Kick-off: hand tool for tensioning steel band

Our pole-line and hose customers fasten signs, cable brackets and couplings with steel band and buckles. They want one hand tool that pulls the band tight, lets them fold it over the buckle, and cuts off the tail before the tool comes off. Fitters use it on ladders and in trenches, often in gloves. We plan 5,000 a year at a middle price: a trade buyer should see value in it, but it isn't a premium instrument.

What it must work with:
- Steel band up to 25.4 mm wide and 0.5 to 0.76 mm thick. Buckles are at least 3 mm thick, and the tool braces against them.
- Tails can be a metre long, so the band must go in from the side, without threading its end.

What it must do:
- Pull 9.5 kN without lasting damage, with no more than 120 N from each of two hands.
- Take up at least 75 mm in one stroke.
- Hold the tension when the fitter lets go, and let out a few millimetres under control while he folds the band.
- Cut the widest, thickest band with no more than 200 N from one hand.
- Last 10,000 bands.

Limits:
- No longer than 400 mm at any point of its stroke.
- No heavier than 2.2 kg.
- It lives outdoors and in open trucks, in rain, grit and road salt. Parts that wear where the band is gripped must be changeable on site with simple hand tools.

Processes and suppliers are open. Please come back with a layout, the load path worked through, and a plain statement of where the margins are thin.

## Design

**What 9.5 kN asks for**

The pull governs everything. A fitter will overshoot 9.5 kN, so I size the load path for 10.7 kN, about an eighth more. The tool is a clamp in reverse: its nose pushes on the buckle while something behind pulls the tail, and the frame between them is squeezed.

A slotted drum with a ratchet is the obvious cheap puller. With a 16 mm drum, 75 mm of take-up makes a turn and a half, so the band ends at a radius of about 9 mm. At 9.5 kN that is some 87 Nm, or 250 N on a 350 mm handle before any friction, against 240 N from both hands. A pawl also can't let tension out slowly. A screw can do both jobs.

I choose a 1/2-10 Acme thread. Its lead is 2.54 mm on a pitch diameter of 11.43 mm, a lead angle of 4°, so it holds by itself while thread friction stays above about 0.07. At a friction of 0.15 it needs about 14 Nm at 10.7 kN; I allow 15.5 Nm. Two grips 176 mm apart then take 15.5 / 0.176 = 88 N each. A plain thrust washer with a mean radius of 10.5 mm would add 15 Nm at 9.5 kN and take each hand past 150 N. So the thrust goes through a bought banded ball bearing, 13 x 28.5 x 14 mm, with a static rating of 20 kN.

**Which part turns**

If the screw turned in a threaded block, its front end would come out ahead of the block by the whole stroke, just where the gripper sits. Instead the screw is fixed in the slide block and the crank is the nut. The price is length: each millimetre of stroke costs two. With 88 mm of travel the screw stands 100 mm out behind the hub at the end, and the tool grows from 293.5 to 342 mm. That is still inside 400 mm.

**An open side, and what it costs**

A rail on each side of the screw would carry the pull with little bending, but it would close the side where the band goes in. I use one offset rail, 22 mm deep and 19 mm thick. A groove in the block's back straddles it and stops the block turning.

The centre of the rail is about 35.5 mm from the screw, so 10.7 kN bends it with 380 Nm. The worst section is a notch under the rail that lets a 4 mm punch reach the gripper's pivot pin. It leaves 12 mm of the 19 mm, with a section modulus of about 760 mm³: 500 MPa of bending plus 47 MPa direct. The lopsided section and the notch's curve raise that to an estimated 915 MPa locally, against a yield of 1,130 MPa for 42CrMo4 at 40 HRC. I accept this because without the notch the pin can't be driven out with the block on its rail. The boss's 13.5 mm bore gives the 12.7 mm screw room to tilt as the rail bows.

**Holding the band**

A plain clamp at a friction of 0.15 would need 9.5 / 0.30 = 32 kN of squeeze, which no thumb gives. I use a toothed eccentric cam that the band's own pull tightens against a fixed jaw. On 0.76 mm band its contact sits 4.6 mm off the pivot's line and 12.6 mm away, a ratio of 0.37. With 0.15 from the jaw, the squeeze is 10.7 / 0.52 = 20.6 kN. Since 0.37 is more than plain friction gives, the teeth have to bite: the fitter presses the thumb lever to set them before he cranks. A spring of about 45 N only keeps the cam shut. Opened, it leaves 1.8 mm for the band.

The pivot pin takes about 22 kN. In double shear its 8.88 mm shank sees 178 MPa. Bending is harsher, up to about 980 MPa if the load spread evenly over the 24.5 mm gap, so the pin is hardened to 50 HRC.

The jaw stands out from the block like a shelf, with the squeeze 14 mm from its root. A 2.4 mm root radius and 11.9 mm of wall behind it bring the local peak to an estimated 1,120 MPa, against 1,200 MPa at 42 HRC. This is the thinnest margin in the tool. The slot curves upward so that the tail leaves above the screw. The tail can still rise into the crank's sweep, and the fitter then has to bend it aside. Its edges can cut a hand on the grip, so before release the block must get a guide, open to the side like the slot, that holds the tail clear of the sweep over the whole stroke. Its shape has to be tried with metre-long tails and with a gloved hand on the cutter lever close beside it, and it may make thick band harder to lay in. The model doesn't have this guide yet, so keeping the tail off the fitter's hands is missed.

**Cutting at the nose**

The nose has a 2 mm slot that passes band and stops a 3 mm buckle. Behind it a 14.44 mm bar turns in a 14.5 mm bore, and its blade shears the band against the bore's front edge. Raking the edge by 4° means that only a little band is cut at a time: with a shear strength of 550 MPa, 0.76² x 550 / (2 tan 4°) is about 2.3 kN. At a radius of 7.2 mm that is 16 Nm, or some 160 N with the hand 100 mm out on the lever. A window in the barrel stops the swing at 70° and keeps lever and bar from sliding out.

**Making 5,000 a year**

- **Frame:** drop-forged in 42CrMo4, parted in the band's plane, with 7° of draft and 10° on the rail. Slots, window and bores are machined, and the cutter's bore is ground after hardening.
- **Slide block and gripper:** investment cast, because a curved slot and a shaped thumb lever would be slow to mill. The block is 42CrMo4; the gripper is 16MnCr5, case-hardened for its teeth. The block's 16.5 mm rear wall needs a feeder to freeze soundly.
- **Crank:** forged C45, its thread cut on the lathe.
- **Screw, pin, grips and cutter bar:** turned.
- **Cutter lever:** bent from 8 mm rod.
- **Gripper spring:** coiled from 1 mm spring wire.
- **Bought:** bearing, E-clips, set screw and vinyl sleeve.

The hardened parts that are zinc plated are baked afterwards.

**Putting it together**

The block goes on the rail from the open side. The screw passes through the boss and is tightened on a seat in the block with locking compound; cranking up drags it tighter. A plain round screw would give no hold for undoing it when the jaw is worn, so two milled flats just behind the block take a 10 mm spanner from the open side. They are on the 12 mm shank because the tail, which the crank has to pass over, is only 9.5 mm thick. Spring, gripper and pin follow, then the bearing, then the crank with its grips already clipped in. The cutter bar slides into the nose, the sleeved lever goes through the window into it, and a set screw locks the two.

**Against the brief**

- Band 25.4 mm wide, 0.5 to 0.76 mm thick, from the side: met without the tail's guide, to be tried with it. The teeth bite 24 mm of the width.
- Buckle of 3 mm: met; the slot is 2 mm.
- Pull of 9.5 kN without damage: to be tested. Scaled down, the estimated peaks are 810 MPa in the frame and 995 MPa in the jaw, a factor of only 1.2 on the jaw. Nothing limits the pull, though: 120 N a hand would give about 14.6 kN and some 1,530 MPa in the jaw and 1,250 MPa in the frame, both past yield. The crank needs a torque limit, or the jaw and the rail's notch more section, before release.
- 120 N a hand: 88 N by calculation even at 10.7 kN, to be tested. The band pulls above the screw's axis, so the block also rubs on the rail, and that isn't in the sum. One hand alone would need 176 N.
- Take-up of 75 mm: met, 88 mm.
- Holding and letting out tension: met by calculation while thread friction stays above 0.07; to be tested with fresh grease.
- Cutting at 200 N: about 160 N, plus some 25 N for the bar's friction in its bore at 0.15; to be tested.
- 10,000 bands: to be tested. Fatigue at full pull is my main doubt, at the jaw's root and the rail's notch. Both need a fatigue sum first, the jaw's with its cast skin; if it falls short, their radii or sections must grow.
- Length of 400 mm: met, 342 mm at worst.
- Mass of 2.2 kg: about 1.9 kg estimated, to be weighed.
- Outdoor life: to be tested. There are no seals, so the thread relies on grease and cleaning; the crank winds off for that. It could also wind off unnoticed and fall from a ladder: the screw's tail has a cross hole for a keeper ring, but the ring isn't in the model yet and must be added.
- Changing grip parts on site: a 4 mm punch reaches the pin that frees gripper and spring, but the force to drive it isn't shown. To be tested for the jaw, which wears too but is part of the block. The whole block is therefore a spare, sold with a little locking compound: with pin, gripper and spring out, the spanner backs the screw out of the block, which then comes off the rail. The compound must be one that this spanner can break but a gritty crank, wound back, can't. Two hands at 120 N put 0.176 x 120 = 21 Nm on the crank, and 250 N at 120 mm on the spanner gives 30 Nm, so the screw has to come loose between the two, on a well-used tool as well.
- Use in gloves: not shown. The grips are only 57.5 mm long and 13.5 mm thick, so their size and the thumb lever's must be settled with gloved fitters.
- Middle price: not costed.

One smaller risk stays. The pin is pressed into a hole that isn't ground after hardening, so I rely on a knurl to take up what the heat treatment moves. The hole's limits and the press force at each have still to be worked out.

design.py (build123d, millimetres) builds the pieces and their assembly, and ends with product, the parts list, where each made piece names the folder of its shop programs. Its other words: bodies: what moves as one, the first standing still; joins: how the copies of a body hold; joints: a tree, each at 0 in the pose drawn; holds_by: the pair that keeps a setting, or hand, or load; stops: copies that meet at the end of a range; couples: gears, screws, belts and cables; springs: their two ends; order: each copy with the way it comes from, and how far; show: about six seconds of the product at work; stands: false if it is held, hung or bolted down; along: threaded on before the wire is fixed; yearly: how many are made in a year; spec: the ratings, loads, sizes and flows of such a product; lead: screwed in along its way.

FILE: design.py
"""Screw-type band tensioning tool. X runs along the screw, Y along the cutter bar; the band lies in Z = 0."""
from math import ceil, cos, radians, sin, sqrt, tan

from build123d import *


# Drive thread: 1/2-10 Acme to ASME B1.5 2G, right hand; the tip is the width of the groove's floor
ACME_D, ACME_ROOT, ACME_TIP, LEAD, FLANKS = 12.7, 9.6, 0.85, 2.54, 29
NUT_BORE, NUT_ROOT, NUT_MOUTH = 10.25, 13.3, 14

# Forgings
DRAFT, STOCK, EDGE_R = 7, 1.5, 2

# Frame, about the cutter's axis
TIP_X, TIP_H, WEDGE_L, WEDGE_SLOPE = -31, 3.9, 17, 24
LIP_X, LIP_H = -21.5, 5.5  # the milled lips that go against the buckle
NOSE_Y, WEDGE_Y, BARREL_Y, BARREL_R = -22, 19, 48, 12
WEB, WEB_H = [(-30, 14), (0, 14), (0, 45), (-18, 45)], 4.5
RAIL_IN, RAIL_H, RAIL_DRAFT, RAIL_R = 25, 19, 10, 2.5
RAIL_OUT, RAIL_BEVEL, RAIL_BACK_R, NECK_R = 47, (9, 4), 4, 5
NOTCH_X, NOTCH_Z, NOTCH_R = 30, -2.5, 10  # a 4 mm punch passes here to drive out the pivot pin
ARM_X0, ARM_X1, ARM_R0, ARM_R1 = 143.5, 167, 6, 32
BOSS_X0, BOSS_X1, BOSS_D, BOSS_BORE = 142, 170, 26, 13.5
BOSS_MOUTH = 15  # leads the screw in
CUTTER_BORE, BORE_MOUTH = 14.5, 19
BAND_Y = 11  # floor of the nose's slit, for band 25.4 wide
SLIT, EXIT_H = 2, 4
EXIT_AT, EXIT_R = (18, -5.5), 20  # the exit slot's round floor
FLARE_X, FLARE_SLOPE, FLARE_AT, FLARE_R = 10, 20, (7, 7), 8  # the exit's roof slopes up where the band climbs to the jaw
LEVER_Y, WINDOW_W, WINDOW_X = 34, 8.4, 6
WINDOW_Z, CUTTER_SWING = 1.5, 70

# Slide block, about the screw's axis at its front face
BLOCK_L, BLOCK_Z0, BLOCK_Z1, BLOCK_R = 42, -17.5, 23, 8
FACE_Y, JAW_Y, FLOOR_Y, BACK_Y = -19, -14.5, 12.5, 19
SLOT_AT, JAW_R, RAMP_R, ROOT_R = Vector(-3.5, 68), 61, 66, 2.4
JAW_END = [(-1, 6), (26.5, 6), (17, 19.5), (9, 19.5), (-1, 11.5)]
JAW_ROOT = [(-1, 6), (34, 6), (22.5, 25), (5, 25), (-1, 19)]
FACET = [(BLOCK_L, -1, 18), (38.5, FACE_Y, -11.5), (32.5, FACE_Y, 10.5)]
PIVOT, PIN_D, PIN_MOUTH = Vector(13.5, -4.5), 9, 10
CAM_Y, POCKET_W, POCKET_L = -1.5, 24.5, 25.5
SADDLE_L, SADDLE_H, SADDLE_Y = 24, 31, 35  # the back tapers to this, as a buttress behind the jaw
SEAT_X, SPRING_WAY = 27.5, 8  # the floor that the screw is tightened on, and the spring's way through it into the screw
GROOVE_W, GROOVE_Y, GROOVE_R = RAIL_H + 0.3, RAIL_IN - 0.6, 4  # straddles the rail
PIN_DEPTH = GROOVE_Y + GROOVE_R - FACE_Y  # runs out into the groove

# Gripper, about its pivot: an eccentric that meets the jaw behind the pivot. The thumb sets its teeth, and the band's pull then tightens it
CAM_R, CAM_W, CAM_BACK, BITE = 11, 24, 7.5, 16.5
CAM_AT = SLOT_AT + Vector(sin(radians(BITE)), -cos(radians(BITE))) * (JAW_R + CAM_R) - PIVOT
TEETH, TOOTH_MID, TOOTH_STEP, TOOTH_VEE, TOOTH_STOCK = 10, 115, 6, 60, 0.3  # milled to sharp crests on CAM_R
PIP_AT, PIP_R = Vector(4.5, 5.8), 3  # a ball seat on which the spring's end rocks
RELIEF_W, RELIEF_OFF, RELIEF_LEAN = 9, 1.2, 10  # clears the spring round the pip, square to it at half opening
THUMB_W, THUMB_NECK = 7, 5
THUMB_UNDER = [(-5, 0), (-5, -13), (1.5, -26), (12.5, -29.5), (25, -28), (37, -27.5), (48, -29.5), (67, -36)]
THUMB_OVER = [(71, -27), (60, -21.5), (48, -18), (30, -16.3)]
THUMB_RELIEF = (12, -18.3)  # lets the cam roll on as its teeth sink in

# Pivot pin and spring
PIN_L, PIN_SHANK, PIN_LEAD = 42, 8.88, 0.5
KNURL_D, KNURL_L, KNURL_EDGE = 9.1, 5, 0.8  # a straight knurl, drawn plain
SPRING_D, SPRING_WIRE, SPRING_COILS, SPRING_FREE = 6, 1, 12, 26.5

# Tension screw, from its front end
SCREW_L, SHANK_D, SHANK_L, NECK_D = 183.5, 12, 27, 11
THREAD_X, THREAD_FULL, TAIL_X, TAIL_D = 34, 46, 176, 9.5
KEEPER_X, KEEPER_D, KEEPER_TURN = 179.5, 3, 70  # cross hole for a keeper ring
SPANNER_X, SPANNER_L, SPANNER_W = 18, 8, 10  # two flats on the shank behind the block, to undo the screw when the block is changed
FINE_PITCH, FINE_L, DOG_D, DOG_L = 1, 16.5, 10.6, 2.5  # M12 x 1 into the block, behind a dog point that seats there
SPRING_DEPTH, DRILL_POINT, SPRING_SINK = 12, 118, 0.45  # the spring's rim sinks into the drill's point, which centres it

# Banded thrust ball bearing for a 1/2 in shaft
BEARING_BORE, BEARING_D, BEARING_L, RACE_D, RACE_OUT, SHELL_T = 13, 28.5, 14, 25, 1.8, 0.8

# Crank, about the middle of its arms
HUB_FRONT, HUB_REAR, HUB_D, HUB_R = -15, 12, 30.5, 4.5
THROW, EYE_D, EYE_L, EYE_BORE, CRANK_POSE = 88, 21, 12, 10, 30
ARM_ROOT, ARM_TIP, ARM_LAND = (13.5, 12.5), (10.5, 9.5), 3  # width and thickness; the flat along each side

# Grip, from its collar
GRIP_L, GRIP_D, GRIP_NECK, GRIP_TAPER, GRIP_R, COLLAR_L = 57.5, 13.5, 11, 21, 5.5, 2.5
JOURNAL_D, JOURNAL_L, END_PLAY = 9.9, 15.5, 0.2
CLIP_D, CLIP_GROOVE, CLIP_T, CLIP_MOUTH = 16, 8, 1, 6.5  # DIN 6799 8
CLIP_TURNS = (190, 130)
GROOVE_X = -EYE_L - END_PLAY

# Cutter
BAR_D, BAR_Y0 = 14.44, -19
BAR_Y1, ROD_HOLE, ROD_IN = BARREL_Y, 8.1, 5.5
BLADE_Z, BLADE_OFF, BLADE_SLOPE = EXIT_H / 2 + 0.2, 2.9, 22  # the heel stands above the exit's roof, clear of the taut band
BLADE_RAKE, BLADE_ROOT_R = 4, 1  # the raked edge shears the band a little at a time
ROD_D, LEVER_RISE, LEGS, BENDS = 8, 62, (26.5, 88, 12.3), ((46.5, 16), (95, 33))  # straights; angle and radius
FLAT_L, FLAT_DEPTH = 8, 0.6  # under the set screw
SLEEVE_D0, SLEEVE_D1, SLEEVE_END = 10.2, 11.5, 2
SLEEVE_BORE = 7.92  # a straight 5/16 in vinyl cap, warmed and pushed on round the bend
SET_D, SET_L, SET_DRILL, SET_TAPPED, SET_DRILLED = 8, 10, 6.8, 14, 16  # M8 set screw

CRANK_X = BOSS_X1 + BEARING_L - HUB_FRONT
SCREW_X, FINE_TAPPED = BARREL_R + SEAT_X, BLOCK_L - SEAT_X - 1.5 * FINE_PITCH
NUT_X = (SCREW_X + THREAD_X + LEAD * (0.5 + CRANK_POSE / 360) - CRANK_X) % LEAD + LEAD * (HUB_FRONT // LEAD - 1)
POINT_L = SPRING_WAY / 2 / tan(radians(DRILL_POINT / 2))
SPRING_TO = Vector(SCREW_X + SPRING_DEPTH + SPRING_SINK, 0, 0)
PIP = Vector(BARREL_R + PIVOT.X + PIP_AT.X, 0, PIVOT.Y + PIP_AT.Y)
SPRING_FROM = PIP + (SPRING_TO - PIP).normalized() * sqrt(PIP_R ** 2 - (SPRING_D / 2 - SPRING_WIRE) ** 2)
SPRING_L = (SPRING_TO - SPRING_FROM).length
TRAVEL, GRIPPER_OPEN = BOSS_X0 - BARREL_R - BLOCK_L, 22.5
HEIGHT = THROW * sin(radians(CRANK_POSE)) + EYE_D / 2
MIN, MID, MAX = Align.MIN, Align.CENTER, Align.MAX


def side(y):
    """The X-Z plane at y; its normal points to the tool's open side."""
    return Plane.XZ.offset(-y)


def nearest(shapes, *point):
    return shapes.sort_by_distance(Vector(*point))[0]


def creases(part):
    """The edges above the parting at which a forging's faces meet at an angle."""
    def angle(edge):
        a, b = (face.normal_at(edge @ 0.5) for face in part.faces() if edge in face.edges())
        return a.get_angle(b)
    return ShapeList(edge for edge in part.edges() if edge.center().Z > 0.1 and angle(edge) > 2)


def acme_groove(root_d, crest_d, x0, x1):
    """The turns of an Acme groove along X, from x0 until past x1."""
    root, over = root_d / 2, crest_d / 2 + (0.2 if crest_d > root_d else -0.2)
    wide = ACME_TIP + 2 * abs(over - root) * tan(radians(FLANKS / 2))
    section = Face(Wire.make_polygon([(root, 0, -ACME_TIP / 2), (over, 0, -wide / 2), (over, 0, wide / 2), (root, 0, ACME_TIP / 2)]))
    turn = Solid.sweep(section, Wire(Edge.make_helix(LEAD, LEAD, root)), is_frenet=True)
    return [Plane.YZ.offset(x0 + k * LEAD).location * turn for k in range(ceil((x1 - x0) / LEAD) + 1)]


def frame_forging():
    """Parted in the band's plane, with stock on the bearing face."""
    with BuildPart() as nose:
        with BuildSketch(side(NOSE_Y)) as wedge:
            with BuildLine():
                back = CenterArc((0, 0), BARREL_R, 0, 90 + WEDGE_SLOPE)
                slope = PolarLine(back @ 1, WEDGE_L, direction=back % 1)
                Polyline(slope @ 1, (TIP_X, TIP_H), (TIP_X, 0), back @ 0)
            make_face()
            fillet(nearest(wedge.vertices(), slope @ 1), 3)
        extrude(amount=NOSE_Y - WEDGE_Y)
        with BuildSketch(), Locations((TIP_X, NOSE_Y)):
            RectangleRounded(-2 * TIP_X, WEDGE_Y - NOSE_Y, 3, align=MIN)
        extrude(amount=BARREL_R + 1, taper=DRAFT, mode=Mode.INTERSECT)
        fillet(creases(nose.part), EDGE_R)
    with BuildPart() as barrel:
        with BuildSketch(side(0)):
            Circle(BARREL_R)
        extrude(amount=-BARREL_Y)
        with BuildSketch():
            Rectangle(3 * BARREL_R, 2 * BARREL_Y)
        extrude(amount=BARREL_R + 1, taper=DRAFT, mode=Mode.INTERSECT)
        fillet(creases(barrel.part).filter_by(GeomType.ELLIPSE), EDGE_R)
    with BuildPart() as web:
        with BuildSketch() as plan:
            Polygon(*WEB, align=None)
            fillet(nearest(plan.vertices(), WEB[-1]), 8)
        extrude(amount=WEB_H, taper=DRAFT)
        fillet(web.edges().group_by(Axis.Z)[-1], EDGE_R)
    with BuildPart() as rail:
        with BuildSketch() as plan:
            Polygon((0, RAIL_IN), (ARM_X0, RAIL_IN), (ARM_X0, 0), (ARM_X1, 0), (ARM_X1, RAIL_OUT), (0, RAIL_OUT), align=None)
            fillet(nearest(plan.vertices(), ARM_X0, RAIL_IN), ARM_R0)
            fillet(nearest(plan.vertices(), ARM_X1, RAIL_OUT), ARM_R1)
        extrude(amount=RAIL_H / 2, taper=RAIL_DRAFT)
        top = rail.faces().sort_by(Axis.Z)[-1]
        chamfer(nearest(top.edges(), ARM_X0 / 2, RAIL_OUT), *RAIL_BEVEL, reference=top)
        inner, *back = creases(rail.part).filter_by(Axis.X).filter_by_position(Axis.Y, RAIL_IN, RAIL_OUT).sort_by(Axis.Y)
        fillet(back, RAIL_BACK_R)
        fillet(inner, RAIL_R)
    with BuildPart() as boss:
        with BuildSketch(Plane.YZ.offset(BOSS_X0)):
            Circle(BOSS_D / 2)
        extrude(amount=2 * BOSS_D)
        with BuildSketch(), Locations((BOSS_X0, 0)):
            Rectangle(BOSS_X1 + STOCK + 1 - BOSS_X0, 2 * BOSS_D, align=(MIN, MID))
        extrude(amount=BOSS_D / 2 + 1, taper=DRAFT, mode=Mode.INTERSECT)
        fillet(creases(boss.part), EDGE_R)
    with BuildPart() as frame:
        add([nose.part, barrel.part, web.part, rail.part, boss.part])
        for x, radius in ((-BARREL_R, EDGE_R), (BARREL_R, NECK_R)):
            fillet(nearest(creases(frame.part), x, LEVER_Y, RAIL_H / 2), radius)
        mirror(about=Plane.XY)
    return frame.part


def window_front(z):
    """Centre of the window's front end, which leans as the lever does at the end of its swing and stops it along a line."""
    stop = radians(LEVER_RISE + CUTTER_SWING)
    return (z * cos(stop) - ROD_D / 2) / sin(stop) + WINDOW_W / 2


def make_frame():
    with BuildPart() as frame:
        add(frame_forging())
        split(bisect_by=Plane.YZ.offset(BOSS_X1), keep=Keep.BOTTOM)
        with Locations(Plane.YZ.offset(BOSS_X1)):
            CounterSinkHole(BOSS_BORE / 2, BOSS_MOUTH / 2, BOSS_X1 - BOSS_X0 + 1, counter_sink_angle=90)
        with Locations(side(NOSE_Y)):
            CounterSinkHole(CUTTER_BORE / 2, BORE_MOUTH / 2, counter_sink_angle=90)
        with Locations((BARREL_R, BAND_Y)):
            Box(BARREL_R - TIP_X + 1, BAND_Y - NOSE_Y + 1, SLIT, align=(MAX, MAX, MID), mode=Mode.SUBTRACT)
        with BuildSketch():
            SlotCenterPoint((EXIT_AT[0], NOSE_Y), EXIT_AT, 2 * EXIT_R)
        extrude(amount=EXIT_H / 2, both=True, mode=Mode.SUBTRACT)
        with BuildSketch(Pos(FLARE_X, 0, EXIT_H / 2) * Rot(0, -FLARE_SLOPE, 0)):
            SlotCenterPoint((FLARE_AT[0], NOSE_Y), FLARE_AT, 2 * FLARE_R)
        extrude(amount=-SLIT, mode=Mode.SUBTRACT)
        with Locations(side(0) * Pos(NOTCH_X, NOTCH_Z - NOTCH_R)):
            Hole(NOTCH_R)
        with Locations((LIP_X, 0, LIP_H), (LIP_X, 0, -LIP_H)):
            Box(-TIP_X, 2 * BARREL_Y, LIP_H, align=(MAX, MID, MID), mode=Mode.SUBTRACT)
        for z in (WINDOW_Z, BARREL_R + 1):
            with BuildSketch(Plane.XY.offset(z)):
                SlotCenterPoint(((window_front(z) + WINDOW_X) / 2, LEVER_Y), (WINDOW_X, LEVER_Y), WINDOW_W)
        loft(ruled=True, mode=Mode.SUBTRACT)
    return frame.part


def slot_drum(radius, floor_r=0):
    """The band slot's walls are two such drums about one centre."""
    with BuildPart() as drum:
        with BuildSketch(side(FLOOR_Y)), Locations(SLOT_AT):
            Circle(radius)
        extrude(amount=FLOOR_Y - FACE_Y)
        if floor_r:
            fillet(drum.edges().sort_by(Axis.Y)[-1], floor_r)
    return drum.part


def gripper_pocket():
    """Open to the front, the underside and the band slot."""
    with BuildPart() as pocket:
        with Locations((POCKET_L, CAM_Y, BLOCK_Z1)):
            Box(POCKET_L, POCKET_W, 4 * BLOCK_Z1, align=(MAX, MID, MAX))
        add(slot_drum(RAMP_R - 1), mode=Mode.SUBTRACT)
        fillet(pocket.edges().filter_by(Axis.Z).group_by(Axis.X)[-1], 1)
    return pocket.part


def block_casting():
    with BuildPart() as blank:
        for y in (FACE_Y, BACK_Y):
            with BuildSketch(side(y)), Locations((0, BLOCK_Z0)):
                RectangleRounded(BLOCK_L, BLOCK_Z1 - BLOCK_Z0, BLOCK_R, align=MIN)
        with BuildSketch(side(SADDLE_Y)), Locations((BLOCK_L / 2, 0)):
            RectangleRounded(SADDLE_L, SADDLE_H, 3)
        loft(ruled=True)
        fillet(blank.edges().filter_by_position(Axis.Y, BACK_Y - 0.1, BACK_Y + 0.1), 4)
        fillet(blank.edges().group_by(Axis.Y)[-1], 1)
    with BuildPart() as jaw:
        for y, corners in ((JAW_Y, JAW_END), (FLOOR_Y, JAW_ROOT)):
            with BuildSketch(side(y)) as section:
                Polygon(*corners, align=None)
                fillet(section.vertices().group_by(Axis.Y)[-1], 5)
        loft(ruled=True)
        add(slot_drum(JAW_R), mode=Mode.INTERSECT)
        with BuildSketch(side(FLOOR_Y)):
            Circle(2 * BLOCK_L)
        extrude(amount=-1)
        floor = jaw.faces().filter_by(Plane.XZ).sort_by(Axis.Y)[1]
        fillet(floor.inner_wires()[0].edges(), ROOT_R)
        add(blank, mode=Mode.INTERSECT)
        fillet(jaw.edges().group_by(Axis.Y)[0], 0.8)
    with BuildPart() as block:
        add(blank)
        facet = Plane(Face(Wire.make_polygon(FACET)))
        split(bisect_by=facet, keep=Keep.TOP)
        fillet(block.faces().filter_by(facet)[0].edges().sort_by(Axis.Y)[1:], 3)
        add(slot_drum(RAMP_R, ROOT_R), mode=Mode.SUBTRACT)
        fillet(block.edges().group_by(Axis.Y)[0], 1)
        add(jaw)
        add(gripper_pocket(), mode=Mode.SUBTRACT)
    return block.part


def make_block():
    with BuildPart() as block:
        add(block_casting())
        with BuildSketch(Plane.YZ), Locations((GROOVE_Y, 0)):
            RectangleRounded(SADDLE_Y, GROOVE_W, GROOVE_R, align=(MIN, MID))
        extrude(amount=BLOCK_L, mode=Mode.SUBTRACT)
        with Locations(side(FACE_Y) * Pos(PIVOT)):
            CounterSinkHole(PIN_D / 2, PIN_MOUTH / 2, PIN_DEPTH, counter_sink_angle=90)
        with Locations(Plane.YZ.offset(BLOCK_L)):
            Hole(SHANK_D / 2, FINE_TAPPED)
            Hole((SHANK_D - FINE_PITCH) / 2, BLOCK_L - SEAT_X)
            Hole(SPRING_WAY / 2, BLOCK_L - POCKET_L + 1)
    return block.part


def tooth_gaps():
    """Roots of the vee gaps. All open straight up while the cam falls away to the front, which rakes the teeth against the band's pull."""
    crests = [CAM_AT + Vector(CAM_R, 0).rotate(Axis.Z, TOOTH_MID + (k - TEETH / 2) * TOOTH_STEP) for k in range(TEETH + 1)]
    flank = tan(radians(TOOTH_VEE / 2))
    return [(rear + front - Vector((rear - front).Y * flank, (rear - front).X / flank)) / 2 for rear, front in zip(crests, crests[1:])]


def gripper_casting():
    with BuildPart() as thumb:
        with BuildSketch():
            with BuildLine():
                under = Spline(*THUMB_UNDER)
                tip = TangentArc(under @ 1, THUMB_OVER[0], tangent=under % 1)
                over = Spline(*THUMB_OVER, THUMB_RELIEF, tangents=[tip % 1, (-1, 0)])
                FilletPolyline(over @ 1, (THUMB_NECK, (over @ 1).Y), (THUMB_NECK, 0), radius=5)
                Line((THUMB_NECK, 0), under @ 0)
            make_face()
        extrude(amount=THUMB_W / 2, both=True)
        fillet(thumb.edges().filter_by(Plane.XY), 1.2)
    with BuildPart() as gripper:
        with BuildSketch() as cam:
            Circle(CAM_BACK - 0.5)
            with Locations(CAM_AT):
                Circle(CAM_R + TOOTH_STOCK)
            split(bisect_by=Plane.YZ.offset(CAM_BACK), keep=Keep.BOTTOM)
            fillet(cam.vertices().group_by(Axis.X)[-1], 1.5)
        extrude(amount=CAM_W / 2, both=True)
        fillet(gripper.edges().filter_by(Plane.XY), 0.8)
        with BuildSketch(), Locations(Pos(PIP_AT) * Rot(0, 0, RELIEF_LEAN) * Pos(RELIEF_OFF, 0)):
            RectangleRounded(RELIEF_W, RELIEF_W, 0.8, align=(MIN, MID))
        extrude(amount=CAM_W, both=True, mode=Mode.SUBTRACT)
        with Locations(Pos(PIP_AT) * Pos(Z=CAM_Y)):
            Sphere(PIP_R, rotation=(0, 0, 180))
        add(thumb)
        fillet(gripper.edges(Select.NEW), 1)
    return gripper.part


def make_gripper():
    with BuildPart() as gripper:
        add(gripper_casting())
        Hole(PIN_D / 2)
        with BuildSketch(), Locations(*tooth_gaps()):
            Triangle(a=3, B=90 - TOOTH_VEE / 2, C=90 - TOOTH_VEE / 2, align=(MID, MAX), rotation=180)
        extrude(amount=CAM_W, both=True, mode=Mode.SUBTRACT)
    return gripper.part


def make_pin():
    with BuildPart() as pin:
        Cylinder(PIN_SHANK / 2, PIN_L, align=(MID, MID, MAX))
        Cylinder(KNURL_D / 2, KNURL_L, align=(MID, MID, MAX))
        chamfer(pin.edges().sort_by(Axis.Z)[0], PIN_LEAD)
        chamfer(pin.edges().sort_by(Axis.Z)[-1], KNURL_EDGE)
    return pin.part


def make_spring():
    with BuildPart() as spring:
        Cylinder(SPRING_D / 2, SPRING_L, align=(MID, MID, MIN))
        Hole(SPRING_D / 2 - SPRING_WIRE)
    return spring.part


def screw_outline():
    """Length and diameter at each corner, from the front end to the tail."""
    return [(0, DOG_D - 0.4), (0.2, DOG_D), (DOG_L, DOG_D), (DOG_L + (SHANK_D - DOG_D) / 2, SHANK_D),
            (SHANK_L, SHANK_D), (SHANK_L + 1.5, NECK_D), (THREAD_X, NECK_D), (THREAD_FULL, ACME_D),
            (TAIL_X - (ACME_D - TAIL_D) / 2, ACME_D), (TAIL_X, TAIL_D), (SCREW_L - 0.8, TAIL_D), (SCREW_L, TAIL_D - 1.6)]


def make_screw():
    with BuildPart() as screw:
        with BuildSketch():
            spring_hole = [(0, SPRING_WAY / 2), (SPRING_DEPTH, SPRING_WAY / 2), (SPRING_DEPTH + POINT_L, 0)]
            Polygon(*spring_hole, (SCREW_L, 0), *[(x, d / 2) for x, d in reversed(screw_outline())], align=None)
        revolve(axis=Axis.X)
        with Locations((SPANNER_X, 0, (SPANNER_W + SHANK_D) / 2), (SPANNER_X, 0, -(SPANNER_W + SHANK_D) / 2)):
            Box(SPANNER_L, 2 * SHANK_D, SHANK_D, align=(MIN, MID, MID), mode=Mode.SUBTRACT)
        with Locations(Pos(KEEPER_X, 0, 0) * Rot(-KEEPER_TURN, 0, 0)):
            Hole(KEEPER_D / 2)
        for turn in acme_groove(ACME_ROOT, ACME_D, THREAD_X, TAIL_X):
            add(turn, mode=Mode.SUBTRACT, clean=False)
    return screw.part

def make_race():
    """Half of the bearing's inside, balls included."""
    with BuildPart() as race:
        with BuildSketch(Plane.YZ):
            Circle(RACE_D / 2)
        extrude(amount=BEARING_L / 2)
        with BuildSketch(Plane.YZ):
            Circle(BEARING_D / 2 - SHELL_T - 0.1)
        extrude(amount=BEARING_L / 2 - RACE_OUT - SHELL_T - 0.1)
        with Locations(Plane.YZ):
            Hole(BEARING_BORE / 2)
    return race.part


def make_shell():
    with BuildPart() as shell:
        with BuildSketch(Plane.YZ):
            Circle(BEARING_D / 2)
        extrude(amount=BEARING_L / 2 - RACE_OUT, both=True)
        fillet(shell.edges().filter_by(GeomType.CIRCLE), 1.5)
        with BuildSketch(Plane.YZ):
            Circle(BEARING_D / 2 - SHELL_T)
        extrude(amount=BEARING_L / 2 - RACE_OUT - SHELL_T, both=True, mode=Mode.SUBTRACT)
        with Locations(Plane.YZ):
            Hole(RACE_D / 2 + 0.1)
    return shell.part


def forged_boss(diameter, front, rear, rear_r):
    """A hub or eye along X, drafted both ways from the parting."""
    lean = tan(radians(DRAFT))
    with BuildPart() as boss:
        with BuildSketch(Plane.XZ) as half:
            Polygon((front, 0), (rear, 0), (rear, diameter / 2 - rear * lean), (0, diameter / 2), (front, diameter / 2 + front * lean), align=None)
            fillet(nearest(half.vertices(), front, diameter), EDGE_R + 0.5)
            fillet(nearest(half.vertices(), 2 * rear, diameter / 2), rear_r)
        revolve(axis=Axis.X)
    return boss.part

def crank_forging():
    """Parted through the arms, with stock on the faces that bear."""
    with BuildPart() as arm:
        for y, (width, thick) in ((0, ARM_ROOT), (THROW, ARM_TIP)):
            with BuildSketch(side(y)) as section:
                land = width / 2 - ARM_LAND / 2 * tan(radians(DRAFT))
                Polygon((0, 0), (thick / 2, 0), (thick / 2, width / 6), (ARM_LAND / 2, land), (0, width / 2), align=None)
                fillet(nearest(section.vertices(), thick / 2, width / 6), 3)
                mirror(about=Plane.XZ)
                mirror(about=Plane.YZ)
        loft(ruled=True)
        with Locations((0, THROW)):
            add(forged_boss(EYE_D, -EYE_L / 2 - 1, EYE_L / 2 + 1, EDGE_R + 0.5))
        fillet(arm.edges(Select.NEW), EDGE_R)
    with BuildPart() as crank:
        add(arm)
        add(arm, rotation=(180, 0, 0))
        add(forged_boss(HUB_D, HUB_FRONT - STOCK, HUB_REAR, HUB_R))
        fillet(crank.edges(Select.NEW), EDGE_R)
    return crank.part


def make_crank():
    with BuildPart() as crank:
        add(crank_forging())
        split(bisect_by=Plane.YZ.offset(HUB_FRONT))
        with Locations((0, -THROW), (0, THROW)):
            with Locations((-EYE_L, 0), (EYE_L, 0)):
                Box(EYE_L, 2 * EYE_D, 2 * EYE_D, mode=Mode.SUBTRACT)
            with Locations(Plane.YZ):
                Hole(EYE_BORE / 2)
        with Locations(Plane.YZ.offset(HUB_REAR), -Plane.YZ.offset(HUB_FRONT)):
            CounterSinkHole(NUT_BORE / 2, NUT_MOUTH / 2, counter_sink_angle=90)
        for turn in acme_groove(NUT_ROOT, NUT_BORE, NUT_X, HUB_REAR):
            add(turn, mode=Mode.SUBTRACT, clean=False)
    return crank.part


def make_grip():
    with BuildPart() as grip:
        with BuildSketch() as half:
            Polygon((-JOURNAL_L, 0), (GRIP_L, 0), (GRIP_L, GRIP_D / 2), (GRIP_TAPER, GRIP_D / 2), (2 * COLLAR_L, GRIP_NECK / 2), (COLLAR_L, GRIP_D / 2),
                    (0, GRIP_D / 2), (0, JOURNAL_D / 2), (-JOURNAL_L, JOURNAL_D / 2), align=None)
            fillet(nearest(half.vertices(), GRIP_L, GRIP_D / 2), GRIP_R)
            chamfer(nearest(half.vertices(), -JOURNAL_L, JOURNAL_D / 2), 0.5)
            with Locations((GROOVE_X, CLIP_GROOVE / 2)):
                Rectangle(CLIP_T + 0.05, JOURNAL_D, align=(MAX, MIN), mode=Mode.SUBTRACT)
        revolve(axis=Axis.X)
    return grip.part


def make_clip():
    with BuildPart() as clip:
        with BuildSketch():
            Circle(CLIP_D / 2)
            Circle(CLIP_D / 2 - 2, mode=Mode.SUBTRACT)
            with PolarLocations(CLIP_GROOVE / 2 - 1, 3, start_angle=60):
                Rectangle(4, 4.5, align=(MIN, MID))
            Circle(CLIP_GROOVE / 2, mode=Mode.SUBTRACT)
            Rectangle(CLIP_D, CLIP_MOUTH, align=(MIN, MID), mode=Mode.SUBTRACT)
        extrude(amount=CLIP_T)
    return clip.part


def blade_face():
    """The blade's raked face: its origin is where the root's radius begins, its Y runs toward the bar's shank and its normal faces the band."""
    return Rot(0, 180 + BLADE_SLOPE, 0) * Pos(0, BAR_Y0, -BLADE_OFF) * Rot(BLADE_RAKE, 0, 0) * Pos(0, BAND_Y - BAR_Y0, 0)


def make_cutter_bar():
    with BuildPart() as bar:
        with BuildSketch(side(BAR_Y1)):
            Circle(BAR_D / 2)
        extrude(amount=BAR_Y1 - BAR_Y0)
        chamfer(bar.edges().filter_by(GeomType.CIRCLE), 0.4)
        with BuildSketch(Plane.YZ), Locations((BAND_Y + BLADE_ROOT_R, BLADE_Z)):
            RectangleRounded(BAR_Y1, BAR_D, BLADE_ROOT_R, align=MAX)
        extrude(amount=BAR_D, both=True, mode=Mode.SUBTRACT)
        with BuildSketch(Plane(blade_face() * Plane.YZ.location)), Locations((BLADE_ROOT_R, 0)):
            RectangleRounded(BAR_Y1, BAR_D, BLADE_ROOT_R, align=(MAX, MIN))
        extrude(amount=BAR_D, both=True, mode=Mode.SUBTRACT)
        with Locations(Pos(0, LEVER_Y, 0) * Rot(0, 90 - LEVER_RISE, 0)):
            Hole(ROD_HOLE / 2)
        with Locations(-side(BAR_Y1)):
            Hole(SET_D / 2, SET_TAPPED)
            Hole(SET_DRILL / 2, SET_DRILLED)
    return bar.part


def lever_path():
    """The rod's centre line about the cutter's axis: straights and bends in turn."""
    path = [PolarLine(Vector(-ROD_IN, 0).rotate(Axis.Z, LEVER_RISE), LEGS[0], LEVER_RISE)]
    for (angle, radius), length in zip(BENDS, LEGS[1:]):
        path.append(JernArc(path[-1] @ 1, path[-1] % 1, radius, -angle))
        path.append(PolarLine(path[-1] @ 1, length, direction=path[-1] % 1))
    return [piece.edge() for piece in path]


def across(edge, at):
    return Plane(edge @ at, x_dir=(0, 0, 1), z_dir=edge % at)


LEVER_PATH = lever_path()


def make_lever():
    with BuildPart() as lever:
        with BuildSketch(across(LEVER_PATH[0], 0)):
            Circle(ROD_D / 2)
        sweep(path=Wire(LEVER_PATH))
        chamfer(lever.faces().filter_by(GeomType.PLANE).edges(), 0.5)
        with Locations(Rot(0, 0, LEVER_RISE) * Pos(0, 0, FLAT_DEPTH - ROD_D / 2)):
            Box(FLAT_L, ROD_D, ROD_D, align=(MID, MID, MAX), mode=Mode.SUBTRACT)
    return lever.part


def make_sleeve():
    straight, bend, leg = LEVER_PATH[2:]
    with BuildPart() as sleeve:
        with Locations(across(straight, 0)):
            Cone(SLEEVE_D0 / 2, SLEEVE_D1 / 2, LEGS[1], align=(MID, MID, MIN))
        with BuildSketch(across(bend, 0)):
            Circle(SLEEVE_D1 / 2)
        sweep(path=bend)
        with BuildSketch(across(leg, 0)):
            Circle(SLEEVE_D1 / 2)
        extrude(amount=LEGS[2] + SLEEVE_END)
        fillet(sleeve.faces().filter_by(GeomType.PLANE).sort_by(Axis.X)[-1].edges(), 2.5)
        with BuildSketch(across(straight, 0)):
            Circle(SLEEVE_BORE / 2)
        sweep(path=Wire([straight, bend, leg]), mode=Mode.SUBTRACT)
    return sleeve.part


def make_set_screw():
    with BuildPart() as screw:
        Cylinder(SET_D / 2, SET_L, align=(MID, MID, MAX))
        chamfer(screw.edges().sort_by(Axis.Z)[0], 0.6)
        with BuildSketch():
            RegularPolygon(SET_D / 4, 6, major_radius=False)
        extrude(amount=-4, mode=Mode.SUBTRACT)
    return screw.part


if __name__ == "__main__":
    tool = Pos(0, 0, HEIGHT)
    block = tool * Pos(BARREL_R, 0, 0)
    bearing = tool * Pos(BOSS_X1 + BEARING_L / 2, 0, 0)
    crank = tool * Pos(CRANK_X, 0, 0) * Rot(CRANK_POSE, 0, 0)
    lever = tool * side(LEVER_Y).location
    eyes = [crank * Pos(EYE_L / 2, y, 0) for y in (-THROW, THROW)]
    grip, clip, race = make_grip(), make_clip(), make_race()
    assembly = Compound(children=[
        tool * make_frame(),  # Frame-1
        block * make_block(),  # Slide block-1
        block * side(CAM_Y).location * Pos(PIVOT) * make_gripper(),  # Gripper-1
        block * side(FACE_Y + 0.2).location * Pos(PIVOT) * make_pin(),  # Pivot pin-1
        tool * Plane(SPRING_FROM, z_dir=SPRING_TO - SPRING_FROM).location * make_spring(),  # Gripper spring-1
        tool * Pos(SCREW_X, 0, 0) * make_screw(),  # Tension screw-1
        bearing * make_shell(),  # Bearing shell-1
        bearing * Rot(0, 0, 180) * race,  # Fixed race-1
        bearing * race,  # Turning race-1
        crank * make_crank(),  # Crank-1
        *[eye * grip for eye in eyes],  # Grip
        *[eye * Plane.YZ.offset(GROOVE_X - CLIP_T).location * Rot(0, 0, turn) * clip for eye, turn in zip(eyes, CLIP_TURNS)],  # E-clip
        tool * make_cutter_bar(),  # Cutter bar-1
        lever * make_lever(),  # Cutter lever-1
        lever * make_sleeve(),  # Lever sleeve-1
        tool * (-side(LEVER_Y + ROD_D / 2 - FLAT_DEPTH + SET_L)).location * make_set_screw(),  # Set screw-1
    ])

YELLOW_ZINC, PHOSPHATE = "#b5a06e zinc steel", "#6a6a6c phosphated steel"
ALLOY, CASE_STEEL = "alloy steel 42CrMo4", "case-hardening steel 16MnCr5"
BEARING = {"bought": "banded thrust ball bearing 13 x 28.5 x 14, static rating 20 kN", "material": "bearing steel 100Cr6"}
PULL, TURNS = 10700, TRAVEL / LEAD * 360
EYE_Y, EYE_Z = THROW * cos(radians(CRANK_POSE)), THROW * sin(radians(CRANK_POSE))
PIVOT_AT = [BARREL_R + PIVOT.X, CAM_Y, HEIGHT + PIVOT.Y]
BITE_AT = [BARREL_R + SLOT_AT.X + JAW_R * sin(radians(BITE)), CAM_Y, HEIGHT + SLOT_AT.Y - JAW_R * cos(radians(BITE))]
RISE = [cos(radians(LEVER_RISE)), 0, sin(radians(LEVER_RISE))]

product = {
    "name": "Band tensioning tool",
    "yearly": 5000,
    "pieces": {
        "Frame": {"folder": "frame", "material": ALLOY, "finish": YELLOW_ZINC},
        "Slide block": {"folder": "slide_block", "material": ALLOY, "finish": YELLOW_ZINC,
                        "threads": [{"male": False, "d": SHANK_D, "pitch": FINE_PITCH, "from": [BLOCK_L, 0, 0], "to": [BLOCK_L - FINE_TAPPED, 0, 0]}]},
        "Gripper": {"folder": "gripper", "material": CASE_STEEL, "finish": YELLOW_ZINC},
        "Pivot pin": {"folder": "pivot_pin", "material": ALLOY, "finish": "#8e8c8a phosphated steel"},
        "Gripper spring": {"folder": "gripper_spring", "material": "spring steel", "finish": PHOSPHATE},
        "Tension screw": {"folder": "tension_screw", "material": ALLOY, "finish": "blackened steel",
                          "threads": [{"male": True, "d": SHANK_D, "pitch": FINE_PITCH, "from": [DOG_L, 0, 0], "to": [FINE_L, 0, 0]}]},
        "Bearing shell": {**BEARING, "finish": YELLOW_ZINC, "grams": 7},
        "Fixed race": {**BEARING, "finish": "blackened steel", "grams": 18},
        "Turning race": {**BEARING, "finish": "blackened steel", "grams": 18},
        "Crank": {"folder": "crank", "material": "steel C45", "finish": YELLOW_ZINC},
        "Grip": {"folder": "grip", "material": "free-cutting steel 11SMnPb30", "finish": "#c6c0aa zinc steel"},
        "E-clip": {"bought": "DIN6799 8", "finish": "blackened steel"},
        "Cutter bar": {"folder": "cutter_bar", "material": CASE_STEEL, "finish": PHOSPHATE},
        "Cutter lever": {"folder": "cutter_lever", "material": ALLOY, "finish": YELLOW_ZINC},
        "Lever sleeve": {"bought": "round dip-moulded vinyl grip cap, 5/16 in bore x 155", "material": "PVC", "finish": "#a8161e plastic", "grams": 10},
        "Set screw": {"bought": "ISO4026 M8x10", "finish": "blackened steel"},
    },
    "bodies": {
        "frame": ["Frame-1", "Bearing shell-1", "Fixed race-1"],  # only the pull keeps the bearing on the boss; unloaded it floats on the screw
        "block": ["Slide block-1", "Tension screw-1", "Pivot pin-1", "Gripper spring-1"],
        "gripper": ["Gripper-1"],
        "crank": ["Crank-1", "Turning race-1"],
        "near grip": ["Grip-1", "E-clip-1"],
        "far grip": ["Grip-2", "E-clip-2"],
        "cutter": ["Cutter bar-1", "Cutter lever-1", "Lever sleeve-1", "Set screw-1"],
    },
    "joins": [
        ["Tension screw-1", "Slide block-1", "glue"],  # tightened on its seat with locking compound, the way that the crank drags it in a pull
        ["Set screw-1", "Cutter bar-1", "glue"],  # tightened on the lever's flat with medium-strength locking compound
        ["Pivot pin-1", "Slide block-1", "press"],
        ["Lever sleeve-1", "Cutter lever-1", "press"],
    ],
    "joints": [
        # The crank is a nut, which the band's pull keeps on the bearing. With no band it winds back along the screw and off its tail,
        # and the hand pushes the block forward
        {"name": "crank", "type": "hinge", "on": "frame", "moves": "crank", "at": [CRANK_X, 0, HEIGHT], "axis": [-1, 0, 0], "range": [0, TURNS]},
        {"name": "pull", "type": "slide", "on": "frame", "moves": "block", "at": [BOSS_X0, 0, HEIGHT], "axis": [1, 0, 0], "range": [0, TRAVEL]},
        {"name": "gripper", "type": "hinge", "on": "block", "moves": "gripper", "at": PIVOT_AT, "axis": [0, 1, 0], "range": [0, GRIPPER_OPEN]},
        {"name": "cutter", "type": "hinge", "on": "frame", "moves": "cutter", "at": [0, LEVER_Y, HEIGHT], "axis": [0, -1, 0], "range": [0, CUTTER_SWING], "holds_by": "hand"},
        *[{"name": name, "type": "hinge", "on": "crank", "moves": name, "at": [CRANK_X, way * EYE_Y, HEIGHT + way * EYE_Z], "axis": [1, 0, 0]}
          for name, way in (("near grip", -1), ("far grip", 1))],
    ],
    "couples": [{"follows": "pull", "drive": "crank", "ratio": LEAD / 360, "between": ["Tension screw-1", "Crank-1"]}],
    "stops": [
        {"joint": "pull", "at": 0, "between": ["Slide block-1", "Frame-1"]},
        {"joint": "pull", "at": TRAVEL, "between": ["Slide block-1", "Frame-1"]},
        {"joint": "gripper", "at": 0, "between": ["Gripper-1", "Slide block-1"]},
        {"joint": "gripper", "at": GRIPPER_OPEN, "between": ["Gripper-1", "Slide block-1"]},
        {"joint": "cutter", "at": 0, "between": ["Lever sleeve-1", "Frame-1"]},
        {"joint": "cutter", "at": CUTTER_SWING, "between": ["Cutter lever-1", "Frame-1"]},
    ],
    "springs": [{"copy": "Gripper spring-1", "from": ["gripper", list(SPRING_FROM + (0, 0, HEIGHT))], "to": ["block", list(SPRING_TO + (0, 0, HEIGHT))]}],
    "order": [
        {"put": ["Frame-1"]},
        {"put": ["Slide block-1"], "from": [0, -1, 0], "travel": 60},
        {"put": ["Tension screw-1"], "from": [1, 0, 0], "travel": 140},  # through the boss, then screwed into the block
        {"put": ["Gripper spring-1"], "path": [[-16, 0, 0], [0, 0, -40]]},
        {"put": ["Gripper-1"], "path": [[-3, 0, -1.5], [0, 0, -40]]},
        {"put": ["Pivot pin-1"], "from": [0, -1, 0], "travel": 50},
        {"put": ["Bearing shell-1", "Fixed race-1", "Turning race-1"], "from": [1, 0, 0], "travel": 60},
        {"group": "crank", "steps": [
            {"put": ["Crank-1"]},
            {"put": ["Grip-1", "Grip-2"], "from": [1, 0, 0], "travel": 25},
            *[{"put": [f"E-clip-{k}"], "from": [0, -cos(radians(CRANK_POSE + turn)), -sin(radians(CRANK_POSE + turn))], "travel": 15}
              for k, turn in enumerate(CLIP_TURNS, 1)]]},
        {"put": ["@crank"], "from": [1, 0, 0], "travel": 45, "lead": LEAD, "at": [CRANK_X, 0, HEIGHT]},
        {"put": ["Cutter bar-1"], "from": [0, 1, 0], "travel": 70},
        {"group": "lever", "steps": [
            {"put": ["Cutter lever-1"]},
            {"put": ["Lever sleeve-1"], "along": "Cutter lever-1"}]},
        {"put": ["@lever"], "from": RISE, "travel": 30},
        {"put": ["Set screw-1"], "from": [0, 1, 0], "travel": 15},
    ],
    "show": [
        {"move": {"gripper": GRIPPER_OPEN}, "seconds": 0.5},
        {"move": {"gripper": 0}, "seconds": 0.4},
        {"move": {"crank": 14 * 360}, "seconds": 4, "steady": True},
        {"move": {"cutter": CUTTER_SWING}, "seconds": 0.6},
        {"move": {"cutter": 0}, "seconds": 0.6},
    ],
    "stands": False,
    "spec": {
        "work": [{"drive": "crank", "by": "arm", "out": "pull", "travel": TRAVEL, "newtons": PULL}],
        "loads": [{"joint": "pull", "newtons": PULL}, {"joint": "crank", "newton_metres": 15.5},
                  {"joint": "cutter", "newtons": 300},  # a jerk on the lever; shearing band 25.4 x 0.76 takes about 160
                  {"on": "Slide block-1", "newtons": PULL, "way": [-1, 0, 0], "at": BITE_AT}],
        "size": [300, None, None],
    },
}
